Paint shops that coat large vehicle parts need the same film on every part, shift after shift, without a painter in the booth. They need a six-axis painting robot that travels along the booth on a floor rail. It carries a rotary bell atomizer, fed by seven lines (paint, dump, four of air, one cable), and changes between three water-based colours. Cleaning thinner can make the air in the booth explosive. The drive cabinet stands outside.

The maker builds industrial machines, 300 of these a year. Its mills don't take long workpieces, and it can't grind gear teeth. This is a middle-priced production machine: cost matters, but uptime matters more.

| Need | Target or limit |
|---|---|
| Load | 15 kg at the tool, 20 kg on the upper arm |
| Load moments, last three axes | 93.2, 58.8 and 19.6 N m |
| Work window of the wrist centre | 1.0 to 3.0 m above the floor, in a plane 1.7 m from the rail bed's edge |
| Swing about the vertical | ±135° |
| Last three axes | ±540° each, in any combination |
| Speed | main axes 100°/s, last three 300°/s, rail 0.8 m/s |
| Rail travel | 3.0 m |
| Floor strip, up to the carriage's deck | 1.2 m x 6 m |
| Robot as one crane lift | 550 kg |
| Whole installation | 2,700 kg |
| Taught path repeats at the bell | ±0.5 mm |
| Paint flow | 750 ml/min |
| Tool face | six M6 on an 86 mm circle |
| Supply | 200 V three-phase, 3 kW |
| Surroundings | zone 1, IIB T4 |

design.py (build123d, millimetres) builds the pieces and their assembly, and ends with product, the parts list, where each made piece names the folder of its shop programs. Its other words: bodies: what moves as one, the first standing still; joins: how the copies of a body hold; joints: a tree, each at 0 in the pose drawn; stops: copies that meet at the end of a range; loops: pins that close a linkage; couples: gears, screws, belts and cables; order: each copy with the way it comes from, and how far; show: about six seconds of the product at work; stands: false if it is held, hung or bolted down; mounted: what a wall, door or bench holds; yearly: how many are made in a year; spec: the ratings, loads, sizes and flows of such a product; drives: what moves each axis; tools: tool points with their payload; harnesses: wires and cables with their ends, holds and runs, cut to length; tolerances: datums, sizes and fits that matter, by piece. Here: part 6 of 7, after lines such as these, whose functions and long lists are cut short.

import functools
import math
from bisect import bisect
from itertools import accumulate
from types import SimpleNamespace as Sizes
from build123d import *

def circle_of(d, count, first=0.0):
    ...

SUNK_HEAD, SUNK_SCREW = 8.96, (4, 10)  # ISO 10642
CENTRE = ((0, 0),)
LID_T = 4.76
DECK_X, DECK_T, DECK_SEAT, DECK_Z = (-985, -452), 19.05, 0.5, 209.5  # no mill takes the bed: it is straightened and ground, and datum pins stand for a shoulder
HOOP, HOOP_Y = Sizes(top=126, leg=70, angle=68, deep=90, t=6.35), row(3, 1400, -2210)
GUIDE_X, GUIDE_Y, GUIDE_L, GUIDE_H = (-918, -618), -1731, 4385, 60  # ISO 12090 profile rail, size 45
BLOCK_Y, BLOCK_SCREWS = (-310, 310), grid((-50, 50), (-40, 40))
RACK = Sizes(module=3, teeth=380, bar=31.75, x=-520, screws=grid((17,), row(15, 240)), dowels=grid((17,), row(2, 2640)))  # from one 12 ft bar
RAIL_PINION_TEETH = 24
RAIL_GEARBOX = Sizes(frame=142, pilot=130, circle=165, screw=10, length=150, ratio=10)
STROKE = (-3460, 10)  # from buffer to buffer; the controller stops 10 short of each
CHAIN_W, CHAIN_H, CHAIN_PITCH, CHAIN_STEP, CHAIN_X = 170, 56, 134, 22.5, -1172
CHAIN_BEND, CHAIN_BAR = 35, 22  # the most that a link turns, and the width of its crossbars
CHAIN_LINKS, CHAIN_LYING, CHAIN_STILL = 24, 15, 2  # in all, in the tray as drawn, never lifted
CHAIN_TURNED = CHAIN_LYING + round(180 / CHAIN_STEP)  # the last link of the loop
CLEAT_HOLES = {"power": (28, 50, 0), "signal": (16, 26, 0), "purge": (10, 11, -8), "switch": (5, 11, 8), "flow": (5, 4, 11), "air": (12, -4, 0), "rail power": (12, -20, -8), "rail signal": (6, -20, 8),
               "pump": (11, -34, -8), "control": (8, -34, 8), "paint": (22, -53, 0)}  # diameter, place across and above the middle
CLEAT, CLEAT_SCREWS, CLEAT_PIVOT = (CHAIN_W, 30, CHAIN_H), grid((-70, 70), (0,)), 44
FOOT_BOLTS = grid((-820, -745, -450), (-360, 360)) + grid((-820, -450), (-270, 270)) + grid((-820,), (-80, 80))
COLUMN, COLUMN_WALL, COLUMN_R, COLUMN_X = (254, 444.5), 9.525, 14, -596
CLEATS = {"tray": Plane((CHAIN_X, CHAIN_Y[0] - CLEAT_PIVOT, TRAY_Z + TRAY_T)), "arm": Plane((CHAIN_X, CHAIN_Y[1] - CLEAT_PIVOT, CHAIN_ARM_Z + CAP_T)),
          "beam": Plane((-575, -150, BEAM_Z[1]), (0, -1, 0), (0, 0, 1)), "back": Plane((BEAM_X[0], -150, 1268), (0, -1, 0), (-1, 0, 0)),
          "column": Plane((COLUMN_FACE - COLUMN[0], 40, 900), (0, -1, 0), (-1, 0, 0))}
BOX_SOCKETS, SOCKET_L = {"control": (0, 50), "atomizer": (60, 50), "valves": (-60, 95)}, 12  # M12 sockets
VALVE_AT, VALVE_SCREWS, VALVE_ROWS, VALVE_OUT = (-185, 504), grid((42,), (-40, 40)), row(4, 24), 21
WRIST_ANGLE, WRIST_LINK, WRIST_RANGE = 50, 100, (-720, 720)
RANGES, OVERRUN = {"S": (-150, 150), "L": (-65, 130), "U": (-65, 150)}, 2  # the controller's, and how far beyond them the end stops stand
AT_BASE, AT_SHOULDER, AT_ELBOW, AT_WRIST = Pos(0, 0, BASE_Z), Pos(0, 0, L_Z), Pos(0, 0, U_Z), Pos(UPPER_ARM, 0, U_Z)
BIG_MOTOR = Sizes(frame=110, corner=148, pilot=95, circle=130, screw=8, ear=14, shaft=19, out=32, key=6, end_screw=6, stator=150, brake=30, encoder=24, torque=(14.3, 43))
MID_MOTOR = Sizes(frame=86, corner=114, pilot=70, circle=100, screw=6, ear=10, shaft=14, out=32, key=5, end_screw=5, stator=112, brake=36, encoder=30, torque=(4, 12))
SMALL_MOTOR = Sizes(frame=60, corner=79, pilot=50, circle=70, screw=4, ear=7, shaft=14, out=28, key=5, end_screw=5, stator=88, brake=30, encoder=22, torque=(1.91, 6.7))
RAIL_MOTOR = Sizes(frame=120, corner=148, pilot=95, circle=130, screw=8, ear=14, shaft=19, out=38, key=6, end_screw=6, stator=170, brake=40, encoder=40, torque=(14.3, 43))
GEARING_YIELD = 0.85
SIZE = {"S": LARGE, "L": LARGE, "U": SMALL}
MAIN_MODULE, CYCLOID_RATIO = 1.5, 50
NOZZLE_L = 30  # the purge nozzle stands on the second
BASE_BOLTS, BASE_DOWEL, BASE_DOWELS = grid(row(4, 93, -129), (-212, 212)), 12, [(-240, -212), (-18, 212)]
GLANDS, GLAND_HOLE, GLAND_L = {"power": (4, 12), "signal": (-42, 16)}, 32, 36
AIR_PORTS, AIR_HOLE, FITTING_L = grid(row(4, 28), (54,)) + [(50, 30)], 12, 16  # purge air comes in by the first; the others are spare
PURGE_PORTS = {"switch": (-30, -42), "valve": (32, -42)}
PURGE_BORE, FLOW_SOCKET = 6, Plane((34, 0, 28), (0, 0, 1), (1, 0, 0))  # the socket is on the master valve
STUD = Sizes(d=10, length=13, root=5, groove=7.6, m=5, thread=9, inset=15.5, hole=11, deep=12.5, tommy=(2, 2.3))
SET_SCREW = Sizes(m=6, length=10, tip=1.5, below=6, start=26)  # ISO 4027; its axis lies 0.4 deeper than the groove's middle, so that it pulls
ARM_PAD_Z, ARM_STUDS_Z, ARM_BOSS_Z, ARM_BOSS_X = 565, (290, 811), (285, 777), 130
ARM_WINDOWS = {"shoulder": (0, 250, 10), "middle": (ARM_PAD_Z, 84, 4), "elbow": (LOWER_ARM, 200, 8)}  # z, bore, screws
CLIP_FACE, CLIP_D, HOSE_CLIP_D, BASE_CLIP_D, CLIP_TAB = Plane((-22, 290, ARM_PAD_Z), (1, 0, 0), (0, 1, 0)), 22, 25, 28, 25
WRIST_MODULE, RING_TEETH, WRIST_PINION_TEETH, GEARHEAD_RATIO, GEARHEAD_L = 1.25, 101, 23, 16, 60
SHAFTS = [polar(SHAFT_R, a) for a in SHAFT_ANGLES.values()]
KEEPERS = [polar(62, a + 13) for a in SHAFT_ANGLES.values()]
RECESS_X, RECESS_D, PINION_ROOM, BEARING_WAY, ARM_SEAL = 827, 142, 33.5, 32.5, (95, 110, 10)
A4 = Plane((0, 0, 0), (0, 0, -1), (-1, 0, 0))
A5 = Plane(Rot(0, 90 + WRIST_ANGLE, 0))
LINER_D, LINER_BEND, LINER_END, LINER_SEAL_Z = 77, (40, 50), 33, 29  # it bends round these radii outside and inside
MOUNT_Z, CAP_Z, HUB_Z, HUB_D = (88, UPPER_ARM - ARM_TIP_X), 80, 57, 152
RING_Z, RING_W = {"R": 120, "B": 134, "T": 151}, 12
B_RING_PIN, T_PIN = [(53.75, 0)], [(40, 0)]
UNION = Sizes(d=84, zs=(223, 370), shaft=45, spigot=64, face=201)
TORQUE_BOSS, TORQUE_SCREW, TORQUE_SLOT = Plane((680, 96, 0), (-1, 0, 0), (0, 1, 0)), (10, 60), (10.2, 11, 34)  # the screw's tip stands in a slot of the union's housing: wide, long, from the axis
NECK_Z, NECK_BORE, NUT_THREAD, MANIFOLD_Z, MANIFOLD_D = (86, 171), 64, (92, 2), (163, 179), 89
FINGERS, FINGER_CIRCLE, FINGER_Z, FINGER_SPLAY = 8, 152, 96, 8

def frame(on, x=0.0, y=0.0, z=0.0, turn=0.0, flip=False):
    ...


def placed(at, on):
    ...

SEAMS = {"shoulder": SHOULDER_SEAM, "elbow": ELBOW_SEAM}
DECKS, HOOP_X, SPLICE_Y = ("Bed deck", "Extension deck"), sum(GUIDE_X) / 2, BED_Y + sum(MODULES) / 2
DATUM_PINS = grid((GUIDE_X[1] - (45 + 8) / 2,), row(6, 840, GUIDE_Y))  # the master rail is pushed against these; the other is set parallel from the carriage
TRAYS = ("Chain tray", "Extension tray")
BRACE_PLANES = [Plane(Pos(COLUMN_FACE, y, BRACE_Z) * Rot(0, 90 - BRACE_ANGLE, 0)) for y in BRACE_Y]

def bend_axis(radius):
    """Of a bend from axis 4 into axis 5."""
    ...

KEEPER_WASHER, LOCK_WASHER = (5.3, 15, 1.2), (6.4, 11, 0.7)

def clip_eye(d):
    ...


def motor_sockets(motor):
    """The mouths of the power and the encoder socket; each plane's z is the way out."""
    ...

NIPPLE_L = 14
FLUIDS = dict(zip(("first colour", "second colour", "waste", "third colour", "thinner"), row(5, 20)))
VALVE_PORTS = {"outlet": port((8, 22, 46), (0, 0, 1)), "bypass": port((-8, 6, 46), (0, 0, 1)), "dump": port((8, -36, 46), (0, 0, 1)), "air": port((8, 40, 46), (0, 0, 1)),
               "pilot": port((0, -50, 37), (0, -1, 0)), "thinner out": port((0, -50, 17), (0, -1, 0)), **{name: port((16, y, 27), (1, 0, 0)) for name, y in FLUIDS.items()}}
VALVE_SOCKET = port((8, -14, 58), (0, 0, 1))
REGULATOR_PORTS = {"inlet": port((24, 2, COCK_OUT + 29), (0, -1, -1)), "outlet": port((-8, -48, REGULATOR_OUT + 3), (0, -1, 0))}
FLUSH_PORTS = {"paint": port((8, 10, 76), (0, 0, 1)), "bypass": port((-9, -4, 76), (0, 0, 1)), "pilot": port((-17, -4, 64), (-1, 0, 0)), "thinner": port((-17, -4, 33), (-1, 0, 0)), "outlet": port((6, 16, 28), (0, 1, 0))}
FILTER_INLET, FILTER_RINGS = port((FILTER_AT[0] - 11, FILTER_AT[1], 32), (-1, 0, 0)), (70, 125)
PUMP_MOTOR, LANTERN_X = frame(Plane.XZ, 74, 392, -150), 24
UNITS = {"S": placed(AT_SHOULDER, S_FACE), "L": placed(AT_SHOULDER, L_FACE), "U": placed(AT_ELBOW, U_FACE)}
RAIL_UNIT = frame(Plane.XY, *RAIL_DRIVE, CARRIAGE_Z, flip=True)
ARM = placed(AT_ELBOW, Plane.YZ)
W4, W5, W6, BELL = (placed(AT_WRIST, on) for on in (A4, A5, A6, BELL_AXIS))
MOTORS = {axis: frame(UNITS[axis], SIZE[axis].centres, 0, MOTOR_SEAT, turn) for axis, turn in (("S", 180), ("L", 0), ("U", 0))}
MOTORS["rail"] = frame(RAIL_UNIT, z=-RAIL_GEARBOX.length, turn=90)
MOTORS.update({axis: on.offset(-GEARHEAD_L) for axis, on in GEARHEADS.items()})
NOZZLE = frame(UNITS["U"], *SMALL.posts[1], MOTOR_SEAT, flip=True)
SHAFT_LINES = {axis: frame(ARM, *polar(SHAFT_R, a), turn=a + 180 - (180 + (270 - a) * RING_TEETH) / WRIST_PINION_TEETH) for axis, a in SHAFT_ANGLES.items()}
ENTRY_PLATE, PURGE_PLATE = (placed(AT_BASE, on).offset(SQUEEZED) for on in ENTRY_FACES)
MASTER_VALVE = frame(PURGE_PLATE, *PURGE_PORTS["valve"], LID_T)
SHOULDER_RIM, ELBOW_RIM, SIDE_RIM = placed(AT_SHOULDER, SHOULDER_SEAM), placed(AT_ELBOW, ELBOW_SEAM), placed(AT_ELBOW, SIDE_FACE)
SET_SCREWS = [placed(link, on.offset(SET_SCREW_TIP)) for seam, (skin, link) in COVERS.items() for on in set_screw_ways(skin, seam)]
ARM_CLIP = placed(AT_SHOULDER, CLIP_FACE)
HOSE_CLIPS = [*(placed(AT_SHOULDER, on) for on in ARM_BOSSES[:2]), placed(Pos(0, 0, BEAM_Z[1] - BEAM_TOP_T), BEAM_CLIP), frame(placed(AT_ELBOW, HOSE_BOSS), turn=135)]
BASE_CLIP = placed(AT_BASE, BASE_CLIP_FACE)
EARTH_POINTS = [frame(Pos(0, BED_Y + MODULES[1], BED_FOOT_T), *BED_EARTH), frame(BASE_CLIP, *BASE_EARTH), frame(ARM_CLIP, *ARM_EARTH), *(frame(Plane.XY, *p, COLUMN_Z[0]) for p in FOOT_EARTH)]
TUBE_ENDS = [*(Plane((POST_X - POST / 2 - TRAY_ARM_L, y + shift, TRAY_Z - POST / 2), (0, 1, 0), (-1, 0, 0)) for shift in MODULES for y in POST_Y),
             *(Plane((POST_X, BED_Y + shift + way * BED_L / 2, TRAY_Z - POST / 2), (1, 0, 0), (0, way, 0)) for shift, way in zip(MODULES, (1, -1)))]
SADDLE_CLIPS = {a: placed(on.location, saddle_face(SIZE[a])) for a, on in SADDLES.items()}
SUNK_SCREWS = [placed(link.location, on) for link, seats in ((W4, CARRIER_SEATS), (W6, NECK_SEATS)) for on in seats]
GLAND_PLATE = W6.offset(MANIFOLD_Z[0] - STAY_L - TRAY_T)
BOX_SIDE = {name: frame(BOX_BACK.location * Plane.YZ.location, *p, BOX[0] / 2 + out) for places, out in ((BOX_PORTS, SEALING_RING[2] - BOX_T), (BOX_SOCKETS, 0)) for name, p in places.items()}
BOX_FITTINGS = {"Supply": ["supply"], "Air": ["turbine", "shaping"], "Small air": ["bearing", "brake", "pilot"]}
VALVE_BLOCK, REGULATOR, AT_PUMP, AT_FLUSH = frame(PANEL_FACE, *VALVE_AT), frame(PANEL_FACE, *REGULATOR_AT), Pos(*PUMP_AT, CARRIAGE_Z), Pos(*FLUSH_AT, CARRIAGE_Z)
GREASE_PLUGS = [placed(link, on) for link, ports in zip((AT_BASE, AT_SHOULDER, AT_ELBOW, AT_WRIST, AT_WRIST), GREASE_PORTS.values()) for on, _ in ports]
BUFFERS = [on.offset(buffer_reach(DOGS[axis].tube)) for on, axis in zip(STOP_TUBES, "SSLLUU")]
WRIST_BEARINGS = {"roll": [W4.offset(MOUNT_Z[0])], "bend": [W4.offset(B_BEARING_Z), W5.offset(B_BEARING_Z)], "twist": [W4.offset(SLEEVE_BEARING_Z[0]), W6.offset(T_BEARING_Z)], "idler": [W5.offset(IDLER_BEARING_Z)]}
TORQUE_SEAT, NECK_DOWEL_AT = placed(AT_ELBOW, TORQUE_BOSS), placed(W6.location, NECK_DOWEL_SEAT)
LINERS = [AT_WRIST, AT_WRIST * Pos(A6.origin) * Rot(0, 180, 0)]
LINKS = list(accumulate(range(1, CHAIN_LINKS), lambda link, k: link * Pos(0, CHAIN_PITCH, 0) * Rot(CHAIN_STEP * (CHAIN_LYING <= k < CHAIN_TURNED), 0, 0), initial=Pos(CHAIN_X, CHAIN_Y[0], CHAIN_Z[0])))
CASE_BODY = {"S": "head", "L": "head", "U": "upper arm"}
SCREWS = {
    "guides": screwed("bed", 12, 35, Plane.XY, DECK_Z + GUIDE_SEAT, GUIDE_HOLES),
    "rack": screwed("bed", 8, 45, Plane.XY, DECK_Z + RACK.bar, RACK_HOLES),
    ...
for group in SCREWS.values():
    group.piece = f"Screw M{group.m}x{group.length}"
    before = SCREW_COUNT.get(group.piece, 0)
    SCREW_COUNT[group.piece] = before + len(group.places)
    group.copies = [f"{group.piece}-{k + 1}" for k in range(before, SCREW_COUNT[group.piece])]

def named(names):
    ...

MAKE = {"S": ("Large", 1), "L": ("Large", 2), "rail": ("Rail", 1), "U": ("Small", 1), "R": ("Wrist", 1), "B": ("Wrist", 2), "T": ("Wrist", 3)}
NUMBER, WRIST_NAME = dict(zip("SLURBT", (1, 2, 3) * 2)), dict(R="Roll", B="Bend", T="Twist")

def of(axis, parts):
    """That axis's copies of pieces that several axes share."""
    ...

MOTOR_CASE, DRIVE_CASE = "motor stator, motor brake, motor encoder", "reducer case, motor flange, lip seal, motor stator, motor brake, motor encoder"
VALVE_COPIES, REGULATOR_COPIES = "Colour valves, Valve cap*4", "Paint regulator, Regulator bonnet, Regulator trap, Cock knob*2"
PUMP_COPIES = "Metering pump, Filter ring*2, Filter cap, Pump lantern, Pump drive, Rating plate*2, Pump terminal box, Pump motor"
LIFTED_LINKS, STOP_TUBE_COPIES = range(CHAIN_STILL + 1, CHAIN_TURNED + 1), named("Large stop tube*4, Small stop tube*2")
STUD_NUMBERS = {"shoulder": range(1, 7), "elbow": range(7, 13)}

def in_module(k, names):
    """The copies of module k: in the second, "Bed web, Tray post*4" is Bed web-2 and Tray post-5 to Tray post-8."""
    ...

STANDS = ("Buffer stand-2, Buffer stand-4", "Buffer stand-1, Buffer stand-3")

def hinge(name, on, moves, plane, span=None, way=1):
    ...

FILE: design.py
def spins(body, on, plane, way=1):
    return hinge(body, on, body, plane, way=way)

# The ranges of the robot's six axes are the controller's; the rail's runs from buffer to buffer.
# The controller also keeps the arm off the pedestal and the floor
JOINTS = [
    {"name": "rail", "type": "slide", "on": "bed", "moves": "carriage", "at": (sum(GUIDE_X) / 2, 0, DECK_Z + GUIDE_H), "axis": (0, 1, 0), "range": STROKE},
    hinge("S", "carriage", "head", UNITS["S"], RANGES["S"], -1),
    hinge("L", "head", "lower arm", UNITS["L"], RANGES["L"]),
    hinge("U", "lower arm", "upper arm", UNITS["U"], RANGES["U"], -1),
    hinge("R", "upper arm", "roll", W4.offset(MOUNT_Z[0]), WRIST_RANGE, -1),
    hinge("B", "roll", "bend", W5, WRIST_RANGE),
    hinge("T", "bend", "twist", W6, WRIST_RANGE),
    spins("bell", "twist", BELL.offset(160)), spins("pump", "carriage", placed(AT_PUMP, PUMP_MOTOR)),
    spins("rail pinion", "carriage", RAIL_UNIT), spins("rail rotor", "carriage", MOTORS["rail"]),
    *(spins(f"{a} centre gear", CASE_BODY[a], UNITS[a]) for a in "SLU"),
    *(spins(f"{a} rotor", CASE_BODY.get(a, "upper arm"), MOTORS[a]) for a in "SLURBT"),
    *(spins(f"{a} shaft", "upper arm", SHAFT_LINES[a].offset(RECESS_X)) for a in "RBT"),
    spins("bend sleeve", "roll", WRIST_BEARINGS["bend"][0], -1), spins("twist sleeve", "bend sleeve", WRIST_BEARINGS["twist"][0], -1), hinge("idler", "bend", "idler", WRIST_BEARINGS["idler"][0], WRIST_RANGE),
    spins("bend ring", "upper arm", W4.offset(RING_Z["B"]), -1), spins("twist ring", "upper arm", W4.offset(RING_Z["T"]), -1),
    *({**hinge(f"link {k}", f"link {k - 1}" if k - 1 in LIFTED_LINKS else "bed", f"link {k}", placed(LINKS[k - 1], Plane.YZ), (-CHAIN_STEP, CHAIN_BEND - CHAIN_STEP) if CHAIN_LYING < k <= CHAIN_TURNED else (0, CHAIN_BEND)), "limp": True}
      for k in LIFTED_LINKS),
]
# Each ring gear is screwed and dowelled to its sleeve, and has no bearing of its own. Against the arm the bend ring turns by R + B and the twist ring by R + B + T.
LOOPS = [{"between": [f"{name} sleeve", f"{name} ring"], "at": W4.from_local_coords((*dowel[0], RING_Z["B"] + 2)), "axis": (1, 0, 0)} for name, dowel in (("bend", B_RING_PIN), ("twist", T_PIN))]
LOOPS.append({"between": [f"link {CHAIN_TURNED}", "carriage"], "at": LINKS[CHAIN_TURNED].position, "axis": (1, 0, 0)})


def couple(follows, drive, ratio, between, unit=False):
    return {"follows": follows, "drive": drive, "ratio": ratio, "between": between, **({"unit": True} if unit else {})}


RAIL_PINION_R, WRIST_SPUR = RACK.module * RAIL_PINION_TEETH / 2, RING_TEETH / WRIST_PINION_TEETH
COUPLES = [
    couple("rail pinion", "rail", math.degrees(1 / RAIL_PINION_R), named("Rail pinion, Rack")),
    couple("rail rotor", "rail pinion", RAIL_GEARBOX.ratio, named("Rail gearbox input, Rail gearbox output"), True),
    *(couple(f"{a} centre gear", a, -CYCLOID_RATIO, of(a, "centre gear") + named(f"{a} reducer carrier"), True) for a in "SLU"),
    *(couple(f"{a} rotor", f"{a} centre gear", -d.wheel / d.pinion, of(a, "motor pinion, centre gear")) for a, d in SIZE.items()),
    couple("bend sleeve", "B", 1, named("Bend sleeve, Bend hub")),
    couple("idler", "T", 1, named("Idler gear, Twist gear")),
    couple("twist sleeve", "idler", 1, named("Twist sleeve, Idler gear")),
    *(couple(f"{a} shaft", drive, -WRIST_SPUR, named(f"{WRIST_NAME[a]} pinion, {ring}")) for a, drive, ring in (("R", "R", "Roll hub"), ("B", "bend ring", "Bend ring gear"), ("T", "twist ring", "Twist ring gear"))),
    *(couple(f"{a} rotor", f"{a} shaft", GEARHEAD_RATIO, of(a, "gearbox input, gearbox output"), True) for a in "RBT"),
]


def drive_of(axis, motor, ratio, speed, limit=math.inf, **words):
    """Limit: the torque that the gearing bears, to which the driver holds the motor."""
    rated, peak = (round(min(t * ratio * GEARING_YIELD, limit)) for t in motor.torque)
    return {"joint": axis, "by": of(axis, "motor stator, motor rotor"), "rated": rated, "peak": peak, "speed": speed, "brake": True, **words}


DRIVES = [
    drive_of("rail", RAIL_MOTOR, RAIL_GEARBOX.ratio * 1000 / RAIL_PINION_R, 1000, 6500),
    # S and L have their rated torque up to 60 degrees a second, and from there to their top speed their rated power
    *(drive_of(a, SIZE[a].motor, SIZE[a].ratio, speed, 2.5 * SIZE[a].rating) for a, speed in zip("SLU", (120, 120, 125))),
    # the motor of T turns with R as well as with B
    *(drive_of(a, SMALL_MOTOR, GEARHEAD_RATIO * WRIST_SPUR, 360, limit, **coupled) for a, limit, coupled in (("R", 200, {}), ("B", 200, {"with": "R"}), ("T", 150, {"with": "B"}))),
    {"joint": "bell", "by": named("Air turbine, Bell cup"), "rated": 0.1, "peak": 0.15, "speed": 180000, "brake": False},
    {"joint": "pump", "by": named("Pump motor, Pump rotor"), "rated": 1.27, "peak": 3.8, "speed": 18000, "brake": False},  # geared 20 to 1 to a pump of 6 ml a turn: 900 ml a minute at most
]


# Order of assembly
UP, DOWN, NEAR, FAR, AHEAD, BEHIND = (0, 0, 1), (0, 0, -1), (0, -1, 0), (0, 1, 0), (1, 0, 0), (-1, 0, 0)


def put(copies, way=None, travel=60, **words):
    return {"put": named(copies) if isinstance(copies, str) else copies, **({"from": way, "travel": travel} if way else {}), **words}


def fasten(name, only=lambda place: True, **words):
    group = SCREWS[name]
    return put([copy for copy, on in zip(group.copies, group.places) if only(on.origin)], group.places[0].z_dir, group.length + 1, **words)


def fasten_each(name, travel=0):
    group = SCREWS[name]
    return [put([copy], on.z_dir, travel or group.length + 1) for copy, on in zip(group.copies, group.places)]


def sunk_screws(first, last):
    return [put(f"Sunk screw-{k}", SUNK_SCREWS[k - 1].z_dir, SUNK_SCREW[1] + 1) for k in range(first, last + 1)]


def under_block(place):
    return any(abs(place.Y - y) < 100 for y in BLOCK_Y)


def aside(name, *steps):
    return {"group": name, "steps": steps}


def bearing(name, k):
    return f"{name} bearing inner-{k}, {name} bearing outer-{k}"


def plugs(*numbers):
    return [put(f"Grease plug-{k}", GREASE_PLUGS[k - 1].z_dir, 15) for k in numbers]


def stop_tubes(*numbers):
    return [step for k in numbers for step in (aside(f"stop tube {k}", put(STOP_TUBE_COPIES[k - 1]), put(f"Buffer-{k}", BUFFERS[k - 1].z_dir, 12)), put(f"@stop tube {k}", BUFFERS[k - 1].z_dir, 12))]


def bench_drive(a):
    out = UNITS[a].z_dir
    return [aside(f"{a} flange", put(of(a, "motor flange")), put(of(a, "lip seal"), out)),
            aside(f"{a} motor", put(of(a, MOTOR_CASE + ", motor rotor")), put(of(a, "motor pinion"), out), put(of(a, "end washer"), out), fasten(f"{a} pinion")),
            aside(f"{a} reducer", put(of(a, "reducer case, centre gear") + named(f"{a} reducer carrier")), put(of(a, "centre tube"), out, 140))]


def flange_and_motor(a):
    return [put(f"@{a} flange", -UNITS[a].z_dir), fasten(f"{a} flange"), put(f"@{a} motor", -UNITS[a].z_dir), fasten(f"{a} motor")]


def saddle(a, clip):
    return aside(f"{a} saddle", put(of(a, "cable saddle")), put(clip, SADDLE_CLIPS[a].z_dir), fasten(f"{a} clip"))


def liner(k):
    return aside(f"liner {k}", put(f"Wrist liner-{k}"), *(put(f"Liner seal-{2 * k - 1 + n}", placed(LINERS[k - 1], on).z_dir, 10) for n, on in enumerate((A4, A5))))


def wrist_drive_groups(a):
    k, across = NUMBER[a], SHAFT_LINES[a].y_dir
    return [aside(f"{a} gearmotor", put(of(a, "gearbox case, gearbox output, gearbox input")), put(of(a, MOTOR_CASE + ", motor rotor"), BEHIND), fasten(f"{a} motor")),
            aside(f"{a} shaft", put(f"{WRIST_NAME[a]} pinion"), put(bearing("Pinion", k), BEHIND, 80),
                  put(f"Drive shaft-{k}", BEHIND), put(f"Pinion pin-{k}", across, 25), put(f"Coupling-{k}", BEHIND), put(f"Coupling pin-{k}", across, 25))]


def cover_steps(seam):
    out, numbers = SEAMS[seam].z_dir, STUD_NUMBERS[seam]
    return [aside(f"{seam} cover", put(f"{seam.title()} cover"), put([f"Cover stud-{k}" for k in numbers], -out, STUD.thread + 1)), put(f"{seam.title()} gasket", out, 150), put(f"@{seam} cover", out, 150),
            *(put(f"Cover set screw-{k}", SET_SCREWS[k - 1].z_dir, SET_SCREW.start) for k in numbers)]


def clear_of(point, shaft):
    """A move of 2 across the upper arm, away from that pinion's teeth."""
    return (ARM.from_local_coords(point) - ARM.from_local_coords(shaft)).normalized() * 2


def hose_clips(*numbers):
    return [step for k in numbers for step in (put(f"Hose clip-{k}", HOSE_CLIPS[k - 1].z_dir), fasten(f"clip {k}"))]


def module_steps(k):
    return [put(in_module(k, "Bed foot")), put(in_module(k, "Bed web"), UP), put(in_module(k, "Bed bulkhead*3"), UP, 200), put(DECKS[k], UP), put(in_module(k, "Bed wall"), AHEAD, 200),
            put(in_module(k, "Bed gusset*13"), AHEAD, 120), put(STANDS[k], UP), put(in_module(k, "Tray post*4"), UP), put(in_module(k, "Tray rail*3, Tray strut*3"), BEHIND),
            put(in_module(k, "Tray stringer"), UP), put(in_module(k, "Tray arm*4"), BEHIND), put(TRAYS[k], UP)]


OUT5, BACK5 = W5.z_dir, -W5.z_dir
ROBOT_ORDER = [
    put("Base"), put("Base clip", NEAR, 220), fasten("base clip"), *(put(copy, path=[(0, -30, 0), (-30, 0, 70), (0, -300, 0)]) for copy in ("Earth lock washer-2", "Earth screw-2")),
    aside("stop plate", put("Stop plate"), put("Stop dowel*2", BEHIND, 20)), put("@stop plate", AHEAD, 30), fasten("stop plate"),
    *bench_drive("S"), put("@S reducer", UP), fasten("S carrier"), put("Overflow pipe", UP, 20), *flange_and_motor("S"), saddle("S", "Base clip-2"), put("@S saddle", UP, 30), fasten("S saddle"), *plugs(1, 2),
    # The head is lowered over the finished drive. With the brake released it is then turned, so that each case screw is driven from below at the front, where the base's nose overhangs
    put("Turning head", UP, 320), fasten("S case"),
    aside("stop dog", put("Stop dog"), put("Stop dowel-3", UP, 20)), put("@stop dog", DOWN, 30), fasten("stop dog"), *stop_tubes(1, 2, 3, 4),
    *bench_drive("L"), aside("L drive", put("@L reducer"), *flange_and_motor("L")), put("@L drive", FAR, 350), fasten("L case"), put("Lower arm", FAR, 80), fasten("L carrier"), *plugs(3, 4, 5, 6),
    put("Earth lock washer-3", FAR, 90), put("Earth screw-3", FAR, 90), put("Cable clip", FAR, 90), fasten("arm clip"),
    *bench_drive("U"), aside("U drive", put("@U reducer"), *flange_and_motor("U")), saddle("U", "Cable clip-2"),
    aside("elbow", put("Elbow housing"), put("@U drive", FAR, 300), fasten("U case"), put("@U saddle", NEAR, 15), fasten("U saddle"), put("Purge nozzle", NEAR, 15), *stop_tubes(5)),
    put("@elbow", NEAR, 80), fasten("U carrier"), aside("stop block", put("Stop block"), put("Stop dowel-4", BEHIND, 20)), put("@stop block", AHEAD, 30), fasten("stop block"), *stop_tubes(6),
    liner(1), liner(2), aside("idler", put("Idler gear"), put("Twist shim-2", BACK5, 80), put(bearing("Idler", 1), BACK5, 80), put("Idler shaft ring", BACK5, 80)),
    aside("bend hub", put("Bend hub"), put("Idler shim", OUT5), put("@idler", OUT5, 90), put("Idler bore ring", OUT5)),
    aside("twist gear", put("Twist gear"), put("Twist shim-3", AHEAD), put(bearing("Twist", 2), AHEAD), put("Wrist dowel-2", AHEAD)),
    aside("nose ring", put("Nose ring"), put("Twist seal", AHEAD)), aside("seam ring", put("Seam ring"), put("Bend seal", OUT5)), aside("cap", put("Mount cap"), put("Roll seal", AHEAD)),
    aside("bend", put("Bend housing"), put("Wrist dowel-3, Wrist dowel-4", BACK5),
          put("@liner 2", BACK5, 80, turn={"at": (LINERS[1] * Pos(bend_axis(LINER_BEND[0]).position)).position, "axis": FAR, "angle": WRIST_ANGLE}),
          put("@twist gear", AHEAD), put("@nose ring", AHEAD), put("Tool flange", AHEAD), fasten("tool flange"), put("@bend hub", BACK5), fasten("bend hub"),
          put("@seam ring", BACK5, 80), put("Bend shim-2", BACK5), put(bearing("Bend", 2), BACK5), put("Bend nut-2", BACK5), put("@liner 1", BACK5)),
    aside("bend sleeve", put("Bend sleeve"), put("Bend shim-1", AHEAD), put(bearing("Bend", 1), AHEAD), put("Bend nut-1", AHEAD), put("Ring dowel", BEHIND)),
    aside("twist sleeve", put("Twist sleeve"), put("Twist shim-1", BEHIND), put(bearing("Twist", 1), BEHIND), put("Wrist dowel-1", BEHIND), put("Needle cage", AHEAD)),
    aside("mount", put("Wrist mount"), put("Needle bearing*3", BEHIND)),
    aside("wrist", put("Roll housing"), put("@bend", OUT5, 120), put("@bend sleeve", BEHIND), put("Roll hub", BEHIND, 100), fasten("roll hub"), put("@cap", BEHIND, 80),
          put(bearing("Roll", 1), BEHIND), put("Roll nut", BEHIND), put("@mount", BEHIND, 80), *fasten_each("cap"), put("@twist sleeve", BEHIND, 150),
          put("Bend ring gear", BEHIND), fasten("bend ring"), put("Twist ring gear", BEHIND), put("Union carrier", BEHIND), fasten("twist ring"),
          put("Union housing, Union rotor", BEHIND), *sunk_screws(1, 3), *plugs(8, 9)),
    *(group for a in "RBT" for group in wrist_drive_groups(a)),
    aside("wrist motors", put("Motor plate"), *(put(f"@{a} gearmotor", BEHIND) for a in "RBT"), fasten("gearheads")),
    aside("upper arm", put("Upper arm"), put("Collar dowel*2", BEHIND), put("Mount dowel*2, Arm lip seal", AHEAD), *plugs(7), put("@wrist motors", BEHIND, 100), fasten("motor plate"),
          *(put(f"@{a} shaft", AHEAD, 700) for a in "RBT"), *(put(f"Keeper washer-{k}", path=[clear_of(keeper, shaft), (60, 0, 0)]) for k, (keeper, shaft) in enumerate(zip(KEEPERS, SHAFTS), 1)), fasten("keepers")),
    put("@upper arm", AHEAD, 200), fasten("collar"), *hose_clips(1, 2, 4),
    # The wrist goes on once its motors are plugged and 24 V has released their brakes. The pinions then turn freely, and the flange is rocked until the chamfered teeth of each have slid into mesh
    put("@wrist", AHEAD, 240), *fasten_each("mount", 80), put("Torque screw", FAR, TORQUE_SCREW[1] + 1),
    aside("entry plate", put("Entry plate"), put("Cable bushing*2, Purge fitting, Stop fitting*4", NEAR), put("Lock nut M32*2, Lock nut M12*5", FAR)),
    aside("purge plate", put("Purge plate"), put("Pressure switch, Master valve", FAR), put("Lock nut M12-6, Lock nut M12-7", NEAR), put("Standoff*4", NEAR), put("Battery board", NEAR), fasten("board")),
    put("Entry gasket-1", NEAR), put("@entry plate", NEAR, 100), fasten("entry plate"), put("Entry gasket-2", FAR), put("@purge plate", FAR), fasten("purge plate"),
    *(step for name in ARM_WINDOWS for step in (put(f"{name.title()} lid gasket", FAR), put(f"{name.title()} lid", FAR), fasten(f"{name} lid"))),
    *cover_steps("shoulder"), *cover_steps("elbow"),
    aside("adapter", put("Atomizer adapter"), put("Tool dowel*2", BEHIND)), aside("sleeve", put("Atomizer sleeve"), put("Manifold dowel", AHEAD)),
    aside("gland plate", put("Gland plate"), put("Hose gland", BEHIND), put("Lock nut M32-3", AHEAD)),
    aside("manifold", put("Atomizer manifold"), put("Gland stay*3", BEHIND, 10), put("@gland plate", BEHIND), fasten("gland plate")),
    put("@adapter", AHEAD), fasten("adapter"), put("@sleeve", AHEAD), put("Wrist dowel-5", NECK_DOWEL_AT.z_dir, 12), *sunk_screws(4, 9),
    put("@manifold", AHEAD, 120), fasten("manifold"),
    aside("side cover", put("Side cover"), put("Hose guide", FAR), put("Lock nut M40", NEAR)), put("@side cover", FAR), fasten("side cover"),
    put(f"Atomizer nut, Atomizer body, Electrode ring, Electrode tip*{FINGERS}, Air turbine, Bell cup", AHEAD),
]
ORDER = [
    # The second module is levelled and lined up to the first on its anchors before the splice plates are tightened; guides and rack then bridge the joint
    *module_steps(0), aside("extension", *module_steps(1)), put("@extension", NEAR, 100), put("Splice plate*2", UP), fasten("splices"),
    *(put(f"Tube plug-{k}", on.z_dir, 20) for k, on in enumerate(TUBE_ENDS, 1)), put("Earth lock washer-1", UP, 12), put("Earth screw-1", UP, 12), put(f"Datum pin*{len(DATUM_PINS)}", UP),
    put("Guide rail-1, Guide block-1, Guide block-2", UP, 120), put("Guide rail-2, Guide block-3, Guide block-4", UP, 120), fasten("guides", lambda place: not under_block(place)),
    fasten("guides", under_block, aside={copy: (0, -210, 0) for copy in named("Guide block*4")}),
    put("Rack", path=[(0, 0, DECK_SEAT + 2), (-25, 0, 0), (0, 0, 120)]), put("Rack dowel*2", UP), fasten("rack"),
    *(step for k in range(1, len(HOOP_Y) + 1) for step in (aside(f"hoop {k}", put(f"Hoop pad-{k}"), put(f"Cover hoop-{k}", UP)), put(f"@hoop {k}", UP))), fasten("hoops"),
    put("Rail buffer-1, Rail buffer-3", FAR, 38), put("Rail buffer-2, Rail buffer-4", NEAR, 38), put("Riser bar*2", UP), put("Riser dowel*2", UP),
    aside("carriage", put("Carriage plate"), put("Carriage skirt, Carriage apron", DOWN), put("Jack block", UP)), put("@carriage", UP, 300), fasten("blocks"),
    aside("pedestal", put("Pedestal foot"), put("Column", UP), put("Front gusset*4, Side gusset*2", UP), put("Column rib*3", NEAR), put("Column rib-4, Column rib-5, Column rib-6", FAR),
          put("Chain arm", FAR), put("Brace*2", AHEAD), put("Column cap-1", UP), put("Column cap-2", UP), put("Beam floor", BRACE_PLANES[0].z_dir, 150), put("Beam end*2, Beam back", UP),
          put("Beam side*2", UP, 200), put("Beam top", UP),
          put("Valve panel", AHEAD), fasten("panel"), put(VALVE_COPIES, AHEAD), fasten("valves"), put(REGULATOR_COPIES, AHEAD), put(SCREWS["regulator"].copies, path=[(21, 0, 0), (0, 0, 70), (250, 0, 0)]),
          aside("box", put("Process box"), put("Box roof", UP), put("Box shelf", DOWN), put("Door strip*2", AHEAD)), put("@box", AHEAD), put("Valve terminal", path=[(0, -16, 0), (220, 0, 0)]), fasten("box"),
          put("Sealing ring*6", FAR, 16), put("Supply fitting, Air fitting*2, Small air fitting*3", FAR, 16)),
    put("@pedestal", UP), *(put(step["put"], path=[(0, 0, 70), (0, 900, 0)]) if y > COLUMN[1] / 2 else step for step, (_, y) in zip(fasten_each("foot"), FOOT_BOLTS)),
    put("Earth lock washer-4, Earth lock washer-5", UP, 12), put("Earth screw-4, Earth screw-5", UP, 12),
    aside("rail drive", put("Rail gearbox case, Rail gearbox output, Rail gearbox input"), put("Rail pinion", DOWN), put("Rail end washer", DOWN), fasten("rail pinion"),
          put(of("rail", MOTOR_CASE + ", motor rotor"), UP), fasten("rail motor")),
    put("@rail drive", UP, 140), aside("jack", put(SCREWS["jack"].copies), put("Nut M6-3", AHEAD, 30)), put("@jack", BEHIND, 30), fasten("rail gearbox"),
    put("Fixed chain end, Moving chain end", UP, 200), fasten("tray cleat"), put("Nut M6*2", DOWN, 15), fasten("arm cleat"),
    put("Cable cleat-1", UP), fasten("beam cleat"), put("Cable cleat-2, Cable cleat-3", BEHIND), fasten("back cleat"), fasten("column cleat"),
    *(put([link], in_place="threaded") for link in named(f"Energy chain link*{CHAIN_LINKS}")),
    put("Flush block", UP, 20), fasten("flush block"), put(f"{PUMP_COPIES}, Pump rotor", AHEAD, 250), fasten("pump"), put("Box door", AHEAD, 250), put("Door screw*4", AHEAD, 12),
    # The robot is built and wired on a stand, and craned onto the beam
    put("Base dowel*2", UP), aside("robot", *ROBOT_ORDER), put("@robot", UP), put("Base washer*8", UP, 20),
    *(put([copy], path=[(0, 0, 41), (0, math.copysign(200, y), 0)]) for copy, (_, y) in zip(SCREWS["base"].copies, BASE_BOLTS)), *hose_clips(3),
]


# Wiring. The controller stands in a cabinet of its own, with the eight servo drivers, the brake outputs, the purge unit and the stop circuit that cuts them.
#   200 V three-phase from each driver, by the power cable, its potted bushing and two plugs in the base: S and L 12 A on 3.3 mm2 (AWG 12), U 6 A on 1 mm2, R, B and T 3.5 A on 0.75 mm2, each with its earth.
#   24 V from the brake outputs, by the same cable and plugs: S and L 0.9 A, U 0.6 A, R, B and T 0.4 A. Without it the springs close the brakes.
#   24 V, 0.15 A by the signal cable to the battery board, whose converter gives 5 V, 0.6 A. A screened cable takes this to each encoder (4.9 V at the farthest), with its data pair and the backup: 3.4 V at rest, 3.2 V at 1 mA.
#     The screens have a pin of their own, and are earthed through the board's standoffs.
#   8 V, 8 mA from the purge unit's safety barriers, by one blue cable to the pressure switch, and by another to the master valve's flow switch.
#   The rail motor has a power and brake cable (12 A) and an encoder cable of its own in the energy chain, and the pump's motor one hybrid cable for both (2.8 A).
#   24 V, 2.5 A and the fieldbus, by the control cable to the valve terminal; from there 0.3 A to the colour valves, and 1.5 A through the union's slip ring to the atomizer's valves, speed pick-up and high-voltage cascade.
# Purge air is led by a tube of 6 mm bore to the elbow, flows back through arm and head to the base, and leaves by the master valve: 80 normal litres a minute, with 0.3 bar at the purge unit.
#   The flow switch closes at 60, and the unit's 10 minutes begin anew whenever it opens. So 600 litres, six times the housings' 100, have left before the drivers are freed, and the pressure switch cuts them again.
# The valve terminal feeds turbine, shaping, bearing and brake air: of 6 bar, 880 normal litres a minute leave 5.4 at the terminal, and 400 leave 4.9 at the turbine.
# Water-based paint in three colours runs through colour valves, regulator, flush block, filter, pump, rotary union and wrist to the bell. Thinner and air flush the same way and the pump's seal and bypass, and return by the dump hose to the waste line.
LEADS = {"Large": Sizes(plug="Mega-Fit 2x3", motor=(3.3, 12), brake=(1.5, 0.9)), "Small": Sizes(plug="Mini-Fit 2x3", motor=(1, 6), brake=(0.5, 0.6)),
         "Wrist": Sizes(plug="Micro-Fit 2x3", motor=(0.75, 3.5), brake=(0.5, 0.4))}
ENCODER_PLUG = "JST PA 6"  # one row at 2 mm, latched: no power plug goes into its socket, and it goes into no power socket
AXES = "SLURBT"
TRUNK_NETS = ["+24V", "GND", *(f"{a}_D{pole}" for a in AXES for pole in "PN"), "SCREEN"]
BASE_PLUGS = {"main": Sizes(kind="Mega-Fit 2x6", axes="SL", z=90), "arm": Sizes(kind="Mini-Fit 2x12", axes="URBT", z=135)}  # here the robot parts from its cable, which keeps the entry plate
CORE_COLOURS = "red black orange brown blue white green yellow grey pink violet".split()


def encoder_nets(axis):
    return ["+5V", "GND", "VBAT", "SCREEN", f"{axis}_DP", f"{axis}_DN"]


def end(copy, by, on, **words):
    return {"on": copy, "by": by, "at": on.origin, "out": on.z_dir, "row": on.x_dir, **words}


def motor_ends(axis, power, encoder):
    motor = {"Rail": RAIL_MOTOR, "Large": BIG_MOTOR, "Small": MID_MOTOR, "Wrist": SMALL_MOTOR}[MAKE[axis][0]]
    copies = of(axis, "motor encoder, motor encoder" if motor is SMALL_MOTOR else "motor stator, motor encoder")
    return [end(copy, by, placed(MOTORS[axis].location, on), keyed="the lead's length and a marker sleeve") for copy, by, on in zip(copies, (power, encoder), motor_sockets(motor))]


def power_wires(plug):
    """For each pin of a base plug: its number and net, the motor's pin, the wire and its current."""
    for n, axis in enumerate(BASE_PLUGS[plug].axes):
        leads = LEADS[MAKE[axis][0]]
        wires = [(f"{axis}_U", "red", leads.motor), (f"{axis}_V", "white", leads.motor), (f"{axis}_W", "blue", leads.motor), ("PE", "green-yellow", (leads.motor[0], 0)),
                 (f"{axis}_BRAKE", "orange", leads.brake), ("BRAKE_0V", "black", leads.brake)]
        for k, (net, colour, (mm2, amps)) in enumerate(wires, 1):
            yield len(wires) * n + k, net, f"{axis} motor.{k}", f"{mm2} mm2 flex 600 V {colour}", amps


def base_plug(name, out, other, **words):
    plug = BASE_PLUGS[name]
    return {"by": plug.kind, "at": led(AT_BASE, (-270, 0, plug.z))[0], "out": out, "row": AHEAD, "body": "carriage", "mates": f"{other}.{name} plug", **words}


def cores(nets):
    return [[net, str(k + 1), str(k + 1), CORE_COLOURS[k % len(CORE_COLOURS)], 0.1] for k, net in enumerate(nets)]


def clipped(copy, on, d):
    x, z = clip_eye(d)
    return {"by": copy, "at": on.from_local_coords((x, 0, z)), "along": on.y_dir}


def led(origin, *points):
    return [origin.position + Vector(p) for p in points]


def bushing(name, inside):
    on = frame(ENTRY_PLATE, *GLANDS[name], LID_T + (-14 if inside else GLAND_L), flip=inside)
    return end(f"Cable bushing-{list(GLANDS).index(name) + 1}", "lead" if inside else "mould", on)


def earth(k, out):
    return {"on": f"Earth screw-{k}", "by": "ring M6", "at": EARTH_POINTS[k - 1].offset(LOCK_WASHER[2]).origin, "out": out, "row": EARTH_POINTS[k - 1].z_dir}


def taped(*via):
    return {"via": list(via), "cover": "tape"}


def braided(*via):
    """The braid keeps the wires from chafing in the centre tubes."""
    return {"via": list(via), "cover": "braid"}


def tied(*via):
    return {"via": list(via), "cover": "ties"}


def once(screws):
    """Done as soon as these screws are in."""
    return {"after": SCREWS[screws].copies[-1]}


# The harness is drawn in link by link. Its plugs pass the centre tubes, so with the L motor off it is changed through the covers and lids.
# It is clipped with each joint in mid-range. The straight stretch on the axis takes the twist: 150 degrees each way over 440 mm at S, and 108 over 320 at U, which is 340 a metre.
# Nothing is bonded there: the fine-stranded wires, the 4 mm torsion cables (450 a metre) and the soft purge tube lie loose in the braid, and each twists by itself.
PLUGGED = {a: once({"S": "S case", "L": "L carrier", "U": "U carrier"}.get(a, "collar")) for a in AXES}
ROBOT_HARNESS = {
    "name": "Robot", **PLUGGED["S"],
    "ends": {**{f"{name} plug": base_plug(name, FAR, "Power tail") for name in BASE_PLUGS}, "earth": earth(2, BEHIND), "arm earth": {**earth(3, DOWN), "after": "Earth screw-3"},
             "purge": end("Purge fitting-1", "fitting", frame(ENTRY_PLATE, *AIR_PORTS[0], LID_T - 14, flip=True)), "outlet": end("Purge nozzle-1", "fitting", NOZZLE.offset(NOZZLE_L), **PLUGGED["U"]),
             **{f"{a} port": {"board": "Battery board-1", "ref": f"J{k}", "keyed": "a marker sleeve"} for k, a in enumerate(AXES, 1)},
             **{f"{a} {part}": {**plug, **PLUGGED[a]} for a in AXES for part, plug in zip(("motor", "encoder"), motor_ends(a, LEADS[MAKE[a][0]].plug, ENCODER_PLUG))}},
    "holds": {"ports": {"at": led(AT_BASE, (-240, 60, 200))[0], "along": (0, -1, 0)}, "base": clipped("Base clip-1", BASE_CLIP, BASE_CLIP_D),
              "arm": {**clipped("Cable clip-1", ARM_CLIP, CLIP_D), **once("arm clip")},
              "head": {**clipped("Base clip-2", SADDLE_CLIPS["S"], BASE_CLIP_D), **PLUGGED["S"]}, "elbow": {**clipped("Cable clip-2", SADDLE_CLIPS["U"], CLIP_D), **PLUGGED["U"]},
              "upper": {"at": led(AT_ELBOW, (-22, -102, 45))[0], "along": (-1, 0, 2)}, "lower": {"at": led(AT_ELBOW, (-22, -102, -45))[0], "along": (-1, 0, -2)}},

    "runs": [*(tied(f"{name} plug", 270, *led(AT_BASE, (-262, 80, plug.z), (-222, 70, plug.z + 25), (-215, 15, 155)), "base") for name, plug in BASE_PLUGS.items()),
             *([f"{a} port", length, "ports"] for a, length in zip(AXES, (110, 110, 115, 125, 135, 145))), ["ports", 110, "base"],
             ["earth", 125, *led(AT_BASE, (-205, 0, 130)), "base"],
             braided("base", 660, *led(AT_BASE, (-60, 0, 176), (10, 0, 190), (0, 0, 280), (0, 0, 380), (0, 0, 560)), "head"),
             taped("head", 335, *led(AT_SHOULDER, (10, -8, 145), (60, -25, 152), (135, -25, 110), (160, -22, 55)), "S motor"),
             ["head", 275, *led(AT_SHOULDER, (8, -12, 140), (60, -45, 145), (130, -45, 125), (135, -32, 95)), "S encoder"],
             taped("head", 205, *led(AT_SHOULDER, (-10, 0, 145), (-50, -5, 160), (-88, -10, 125)), "L motor"),
             ["head", 220, *led(AT_SHOULDER, (-8, -8, 140), (-50, -40, 150), (-88, -70, 115)), "L encoder"],
             braided("head", 1280, *led(AT_SHOULDER, (15, 3, 148), (60, 8, 162), (110, 18, 125), (130, 25, 60), (80, 25, 0), (20, 45, 0), (0, 130, 0), (0, 260, 0), (0, 310, 60), (0, 302, 300)), "arm"),
             braided("arm", 795, *led(AT_ELBOW, (0, 305, -150), (0, 315, -55), (0, 265, 0), (0, 110, 0), (0, 0, 0)), "elbow"),
             ["purge", 245, *led(AT_BASE, (-245, -110, 243), (-250, -40, 215), (-210, -6, 190)), "base"],
             ["elbow", 260, *led(AT_ELBOW, (10, -92, 0), (38, -104, 0), (74, -62, 0), (70, -10, 10)), "outlet"],
             ["arm", 115, *led(AT_SHOULDER, (14, 298, ARM_PAD_Z - 65)), "arm earth"],
             ["elbow", 75, "upper"], ["elbow", 75, "lower"],
             ["upper", 155, *led(AT_ELBOW, (-42, -85, 72), (-58, -45, 76), (-66, -18, 88)), "U motor"], ["upper", 94, *led(AT_ELBOW, (-48, -92, 76)), "U encoder"],
             ["upper", 135, *led(AT_ELBOW, (-48, -98, 68), (-62, -54, 68)), "B motor"], ["upper", 140, *led(AT_ELBOW, (-42, -102, 82), (-66, -88, 90), (-68, -68, 74)), "B encoder"],
             *(["lower", length, *led(AT_ELBOW, (-48, -98, -72), (-62, y, -72)), f"R {part}"] for part, y, length in (("motor", -74, 115), ("encoder", -58, 140))),
             taped("lower", 245, *led(AT_ELBOW, (-50, -92, -84), (-80, -30, -86), (-70, 30, -74)), "T motor"), ["lower", 270, *led(AT_ELBOW, (-50, -92, -84), (-80, -30, -86), (-70, 48, -74)), "T encoder"]],
    "wires": [*([net, f"{name} plug.{pin}", *rest] for name in BASE_PLUGS for pin, net, *rest in power_wires(name)), ["PE", "earth.1", "arm earth.1", "2.5 mm2 flex green-yellow"]],
    "cables": [{"kind": "3x2x0.14 screened robot cable", "d": 4, "from": f"{a} port", "to": f"{a} encoder", "cores": cores(encoder_nets(a))} for a in AXES]
    + [{"kind": "blue PU hose 8x6", "d": 8, "from": "purge", "to": "outlet"}],
}
TAIL_WIRES = [*([net, f"{name} plug.{pin}", *wire] for name in BASE_PLUGS for pin, net, _, *wire in power_wires(name)), ["PE", "earth.1", "4 mm2 flex green-yellow"]]
POWER_TAIL = {
    "name": "Power tail", "after": "Entry gasket-1",
    "ends": {"power": bushing("power", True), "earth": earth(2, DOWN), **{f"{name} plug": base_plug(name, NEAR, "Robot", fitted_in_place=True) for name in BASE_PLUGS}},
    "runs": [*(tied("power", 240, f"{name} plug") for name in BASE_PLUGS), ["power", 310, *led(AT_BASE, (-205, -90, 150), (-195, -20, 70)), "earth"]],
    "wires": [[net, f"power.{k}", *rest] for k, (net, *rest) in enumerate(TAIL_WIRES, 1)],
}
SIGNAL_TRUNK = {
    "name": "Signal trunk", "after": "@entry plate", "ends": {"signal": bushing("signal", True), "board": {"board": "Battery board-1", "ref": "J7"}},
    "runs": [["signal", 400, *led(AT_BASE, (-285, 0, 175)), "board"]], "cables": [{"kind": "7x2x0.25 screened cable", "d": 9, "from": "signal", "to": "board", "cores": cores(TRUNK_NETS)}],
}
RAIL_EARTH = {
    "name": "Rail earth", "ends": {"booth": {"by": "open", "at": EARTH_POINTS[0].origin + Vector(0, -95, 5), "out": FAR}, "bed": earth(1, NEAR)},
    "runs": [["booth", 88, "bed"]], "wires": [["PE", "booth.1", "bed.1", "6 mm2 flex green-yellow"]],
}


def line(name, kind, d, first, last, via, holds=(), **words):
    """One ready-made cable or hose between two ends."""
    return {"name": name, "ends": {"from": first, "to": last}, "holds": dict(holds), "runs": via, "cables": [{"kind": kind, "d": d, "from": "from", "to": "to", **words}]}


def chain_line(name, kind, last, via, **words):
    """From the booth's floor duct through the energy chain, and on by the cleats named."""
    d, x, z = CLEAT_HOLES[name]
    holds = {cleat: {"by": copy, "at": on.from_local_coords((x, 0, CHAIN_H / 2 + z)), "along": on.y_dir}
             for (cleat, on), copy in zip(CLEATS.items(), named("Fixed chain end, Moving chain end, Cable cleat*3")) if cleat in ("tray", "arm", *via)}
    outside = {"by": "open", "at": holds["tray"]["at"] - Vector(0, 140, 0), "out": FAR}
    runs = [["from", 141, "tray"], {"via": ["tray", round(CHAIN_LINKS * CHAIN_PITCH + 2 * CLEAT_PIVOT), "arm"], "chain": True}, ["arm", via[0], holds["arm"]["at"] - Vector(0, 60, 0), *via[1:], "to"]]
    return line(f"{name.capitalize()} line", kind, d, outside, last, runs, holds, **words)


def up_to_beam(name):
    _, x, z = CLEAT_HOLES[name]
    y = CLEATS["beam"].origin.Y - x
    return 1040, (x - 1140, 320, 1095 + z), (x - 1070, 40, 1075 + z), (-860, y + 45, 1075), (-778 - z, y, 1195), "back", 385 + 2 * z, (-784 - z, y, 1385), (-745, y, 1472 + z), "beam"


def down_column(name, length):
    _, x, z = CLEAT_HOLES[name]
    y = CLEATS["column"].origin.Y - x
    return 940 - x, (x - 1160, 370, 1125 + z), (x - 1080, 120, 1125 + z), (-860, y + 10, 1090 - z), (-755 - z, y, 970), "column", length, (-751 - z, y, 840)


def box_port(name):
    copy = next(f"{kind} fitting-{names.index(name) + 1}" for kind, names in BOX_FITTINGS.items() if name in names)
    return end(copy, "fitting", BOX_SIDE[name].offset(FITTING_L))


def box_socket(name, plug):
    return end("Valve terminal-1", plug, BOX_SIDE[name].offset(SOCKET_L))


def pump_port(point, way, copy="Metering pump-1", by="fitting"):
    return end(copy, by, Plane(AT_PUMP.position + point, z_dir=way))


def nipple_end(copy, place, on):
    return end(copy, "fitting", placed(place, on.offset(NIPPLE_L)))


def valve_port(name):
    return nipple_end("Colour valves-1", VALVE_BLOCK.location, VALVE_PORTS[name])


def flush_port(name):
    return nipple_end("Flush block-1", AT_FLUSH, FLUSH_PORTS[name])


RAIL_ENTRIES = motor_ends("rail", "mould", "mould")
HOSES = {"cascade": ("8x0.25 screened robot cable", 6, box_socket("atomizer", "M12 8")), "paint": ("white PTFE hose 8x6", 8, pump_port((-10, 62, 120), FAR)),
         "dump": ("white PTFE hose 6x4", 6, valve_port("dump")), "turbine": ("yellow PU hose 10x7", 10, box_port("turbine")), "bearing": ("white PU hose 6x4", 6, box_port("bearing")),
         "shaping": ("yellow PU hose 10x7", 10, box_port("shaping")), "brake": ("black PU hose 6x4", 6, box_port("brake"))}
INLETS = dict(zip(HOSES, [*CENTRE, *circle_of(42, 6)]))


def port_ends(copy, suffix, on, **words):
    """The seven ports of the manifold, or of one side of the rotary union."""
    return {f"{name} {suffix}": end(copy, "M8 8" if name == "cascade" else "fitting", on(p), **words) for name, p in INLETS.items()}


def hose_set(first, last):
    return [{"kind": kind, "d": d, "from": name + first, "to": name + last, **({"amps": 1.5} if name == "cascade" else {})} for name, (kind, d, _) in HOSES.items()]


# The arm's hoses are led through the side cover's gland, and plugged into the back of the rotary union through the window. Their other ends are plugged once the robot stands on its beam.
ATOMIZER_HOSES = {
    "name": "Atomizer hoses", "after": "Torque screw-1",
    "ends": {**{name: {**source, **once("clip 3")} for name, (*_, source) in HOSES.items()}, **port_ends("Union housing-1", "union", lambda p: frame(W4, *p, UNION.zs[1]))},
    "holds": {"foot": {"at": (-440, 290, 1150), "along": UP}, **{name: clipped(f"Hose clip-{k}", HOSE_CLIPS[k - 1], HOSE_CLIP_D) for k, name in ((1, "low"), (2, "high"), (4, "pad"))},
              "beam": {**clipped("Hose clip-3", HOSE_CLIPS[2], HOSE_CLIP_D), **once("clip 3")},
              "guide": {"by": "Hose guide-1", "at": SIDE_RIM.offset(LID_T).origin, "along": NEAR, **once("side cover")},
              "back": {"at": led(AT_ELBOW, (535, 0, 0))[0], "along": AHEAD}},
    "runs": [["paint", 790, (-400, 280, 560), "foot"], ["dump", 1020, (-375, -130, 500), (-405, 30, 600), (-420, 250, 700), (-438, 290, 1000), "foot"], ["cascade", 350, (-425, 230, 950), "foot"],
             ["turbine", 410, (-370, 220, 950), "foot"], ["shaping", 395, (-395, 220, 950), "foot"], ["bearing", 480, (-365, 235, 900), (-425, 285, 1030), "foot"], ["brake", 490, (-380, 270, 880), (-405, 320, 1020), "foot"],
             tied("foot", 560, (-380, 285, 1270), (-180, 280, 1310), "beam", 1900, (-84, 520, 1700), (-90, 940, 1880), (-130, 580, 2040), (-215, 330, 2090), "low", 495, "high"),
             tied("high", 1060, *led(AT_ELBOW, (-195, 250, -20), (-130, 225, 200), (70, 165, 235)), "pad", 320, *led(AT_ELBOW, (345, 140, -10), (410, 200, -15), (462, 180, 0)), "guide"),
             tied("guide", 140, *led(AT_ELBOW, (478, 35, 0)), "back"), *(["back", 65 if name == "cascade" else 104, f"{name} union"] for name in HOSES)],
    "cables": hose_set("", " union"),
}
# The wrist's hoses are plugged into the union's rotor on the bench, and into the manifold while it is held in front of its sleeve. Both ends turn alike. A PTFE sleeve slides in the wrist's liners.
WRIST_HOSES = {
    "name": "Wrist hoses", **once("twist ring"),
    "ends": {**port_ends("Union rotor-1", "outlet", lambda p: frame(W4, *p, UNION.face, flip=True)), **port_ends("Atomizer manifold-1", "inlet", lambda p: frame(W6, *p, MANIFOLD_Z[0], flip=True))},
    "holds": {"rear": {"at": W4.offset(UNION.face - 85).origin, "along": AHEAD}, "nose": {"by": "Hose gland-1", "at": GLAND_PLATE.offset(-6).origin, "along": AHEAD, **once("manifold")}},
    "runs": [*([f"{name} outlet", 55 if name == "cascade" else 91, "rear"] for name in HOSES), {"via": ["rear", 284, *led(AT_ELBOW, (975, 0, -12), (1025, 0, -38), (1075, 0, -65)), "nose"], "cover": "white sleeve"},
             *(["nose", 49 if name == "cascade" else 84, f"{name} inlet"] for name in HOSES)],
    "cables": hose_set(" outlet", " inlet"),
}
# The paint, air and control lines are plugged while the pedestal stands on the bench; their open ends are then drawn through the cleats and the chain.
ON_BENCH = {"after": "Supply fitting-1"}
PAINT_LINES = chain_line("paint", "", None, (*down_column("paint", 905), (-745, 220, 690), (-600, 300, 620), (-430, 230, 560)))
PAINT_LINES["holds"]["to"] = {"at": (-432, 20, VALVE_AT[1]), "along": NEAR}
PAINT_LINES["ends"] = {"from": PAINT_LINES["ends"]["from"], **{name: {**valve_port(name), **once("valves")} for name in FLUIDS}}
PAINT_LINES["runs"][-1:] = [tied(*PAINT_LINES["runs"][-1]), *(["to", 183 + abs(y) / 5, name] for name, y in FLUIDS.items())]
PAINT_LINES["cables"] = [{"kind": "yellow PTFE hose 8x6", "d": 8, "from": "from", "to": name} for name in FLUIDS]
HARNESSES = [
    ROBOT_HARNESS, POWER_TAIL, SIGNAL_TRUNK, RAIL_EARTH, ATOMIZER_HOSES, WRIST_HOSES, PAINT_LINES,
    chain_line("power", "motor and brake chain cable", bushing("power", False), (*up_to_beam("power"), 720, (-470, -215, 1485), (-410, -350, 1530), (-300, -440, 1590), (-205, -345, 1638)), amps=12),
    chain_line("signal", "screened chain cable", bushing("signal", False), (*up_to_beam("signal"), 680, (-460, -185, 1505), (-435, -320, 1590), (-335, -410, 1635), (-250, -330, 1650)), amps=0.15),
    chain_line("purge", "blue PU hose 10x7", end("Purge fitting-1", "fitting", frame(ENTRY_PLATE, *AIR_PORTS[0], LID_T + FITTING_L)),
               (*up_to_beam("purge"), 575, (-465, -165, 1520), (-420, -250, 1640), (-310, -310, 1685))),
    chain_line("switch", "2x0.5 blue chain cable", end("Pressure switch-1", "M12 4", frame(PURGE_PLATE, *PURGE_PORTS["switch"], LID_T + 44)),
               (*up_to_beam("switch"), 840, (-470, -120, 1465), (-400, 100, 1455), (-350, 280, 1480), (-230, 345, 1565)), amps=0.01),
    chain_line("flow", "2x0.5 blue chain cable", end("Master valve-1", "M8 3", placed(MASTER_VALVE.location, FLOW_SOCKET)),
               (*up_to_beam("flow"), 585, (-480, -115, 1490), (-435, 60, 1510), (-410, 190, 1575)), amps=0.01),
    chain_line("air", "blue PU hose 12x9", {**box_port("supply"), **ON_BENCH}, (*down_column("air", 900), (-750, 200, 720), (-600, 300, 730), (-380, 240, 780))),
    chain_line("rail power", "screened servo chain cable", RAIL_ENTRIES[0], (*down_column("rail power", 765), (-790, 250, 670), (-790, 470, 620)), amps=12),
    chain_line("rail signal", "screened encoder chain cable", RAIL_ENTRIES[1], (*down_column("rail signal", 690), (-785, 250, 730), (-760, 470, 705)), amps=0.1),
    chain_line("pump", "screened hybrid servo chain cable", pump_port((74, 70, 482), FAR, "Pump terminal box-1", "mould"), (*down_column("pump", 940), (-745, 235, 745), (-600, 360, 760), (-350, 360, 800)), amps=2.8),
    chain_line("control", "screened hybrid chain cable", {**box_socket("control", "M12 5"), **ON_BENCH}, (*down_column("control", 800), (-756, 225, 765), (-610, 310, 790), (-440, 275, 840)), amps=2.5),
    {**line("Valve air", "white PU hose 6x4", 6, box_port("pilot"), valve_port("air"), [["from", 515, (-414, 125, 745), (-405, 80, 630), (-385, -70, 580), (-372, -140, 548), "to"]]), **ON_BENCH},
    line("Valve cable", "6x0.25 cable", 5.5, box_socket("valves", "M12 6"), end("Colour valves-1", "M8 6", placed(VALVE_BLOCK.location, VALVE_SOCKET)),
         [["from", 565, (-371, 160, 750), (-370, 80, 650), (-335, -60, 540), (-325, -150, 495), "to"]], amps=0.3),
    line("Regulator feed", "white PTFE hose 8x6", 8, valve_port("outlet"), nipple_end("Paint regulator-1", REGULATOR.location, REGULATOR_PORTS["inlet"]), [["from", 140, "to"]]),
    line("Pump feed", "white PTFE hose 8x6", 8, nipple_end("Regulator trap-1", REGULATOR.location, REGULATOR_PORTS["outlet"]), flush_port("paint"), [["from", 180, "to"]]),
    line("Filter feed", "white PTFE hose 8x6", 8, flush_port("outlet"), nipple_end("Metering pump-1", AT_PUMP, FILTER_INLET), [["from", 92, "to"]]),
    line("Bypass air", "white PU hose 6x4", 6, valve_port("bypass"), flush_port("bypass"), [["from", 170, "to"]]),
    line("Flush air", "white PU hose 6x4", 6, valve_port("pilot"), flush_port("pilot"), [["from", 140, "to"]]),
    line("Flush thinner", "white PTFE hose 6x4", 6, valve_port("thinner out"), flush_port("thinner"), [["from", 155, "to"]]),
]


PASS_LINKS = 5


def spray_pass(start, finish, links):
    steps = []
    for k, n in enumerate(links, 1):
        chain = {f"link {j}": CHAIN_STEP * ((CHAIN_LYING - n < j <= CHAIN_TURNED - n) - (CHAIN_LYING < j <= CHAIN_TURNED))
                 for j in LIFTED_LINKS if not CHAIN_LYING < j <= CHAIN_TURNED - PASS_LINKS}
        arm = {axis: round(start[axis] + (finish[axis] - start[axis]) * k / len(links), 1) for axis in start}
        steps.append({"move": {"rail": -2 * CHAIN_PITCH * n, **arm, **chain}, "seconds": 0.36, "steady": True})
    return steps


POSES = [dict(zip((*AXES, "bell", "pump"), pose)) for pose in ((35, 30, 15, -40, 80, -40, 720, 0), (-30, 35, 20, 40, -80, 40, 2160, 720), (-30, 55, -5, 60, -110, 60, 2880, 720),
                                                               (35, 50, -10, -60, 110, -60, 4320, 1440), (0, 0, 0, 0, 0, 0, 5040, 1440))]
STOPS = [*({"joint": "rail", "at": y, "between": named(pair)} for y, pair in zip(STROKE, ("Riser bar, Rail buffer-1", "Carriage apron, Rail buffer-2"))),
         *({"joint": a, "at": limit + side * OVERRUN, "between": named(f"{dog}, Buffer-{k}")}
           for a, dog, numbers in (("S", "Stop dog", (1, 2)), ("L", "Lower arm", (3, 4)), ("U", "Lower arm", (5, 6))) for limit, side, k in zip(RANGES[a], (-1, 1), numbers))]
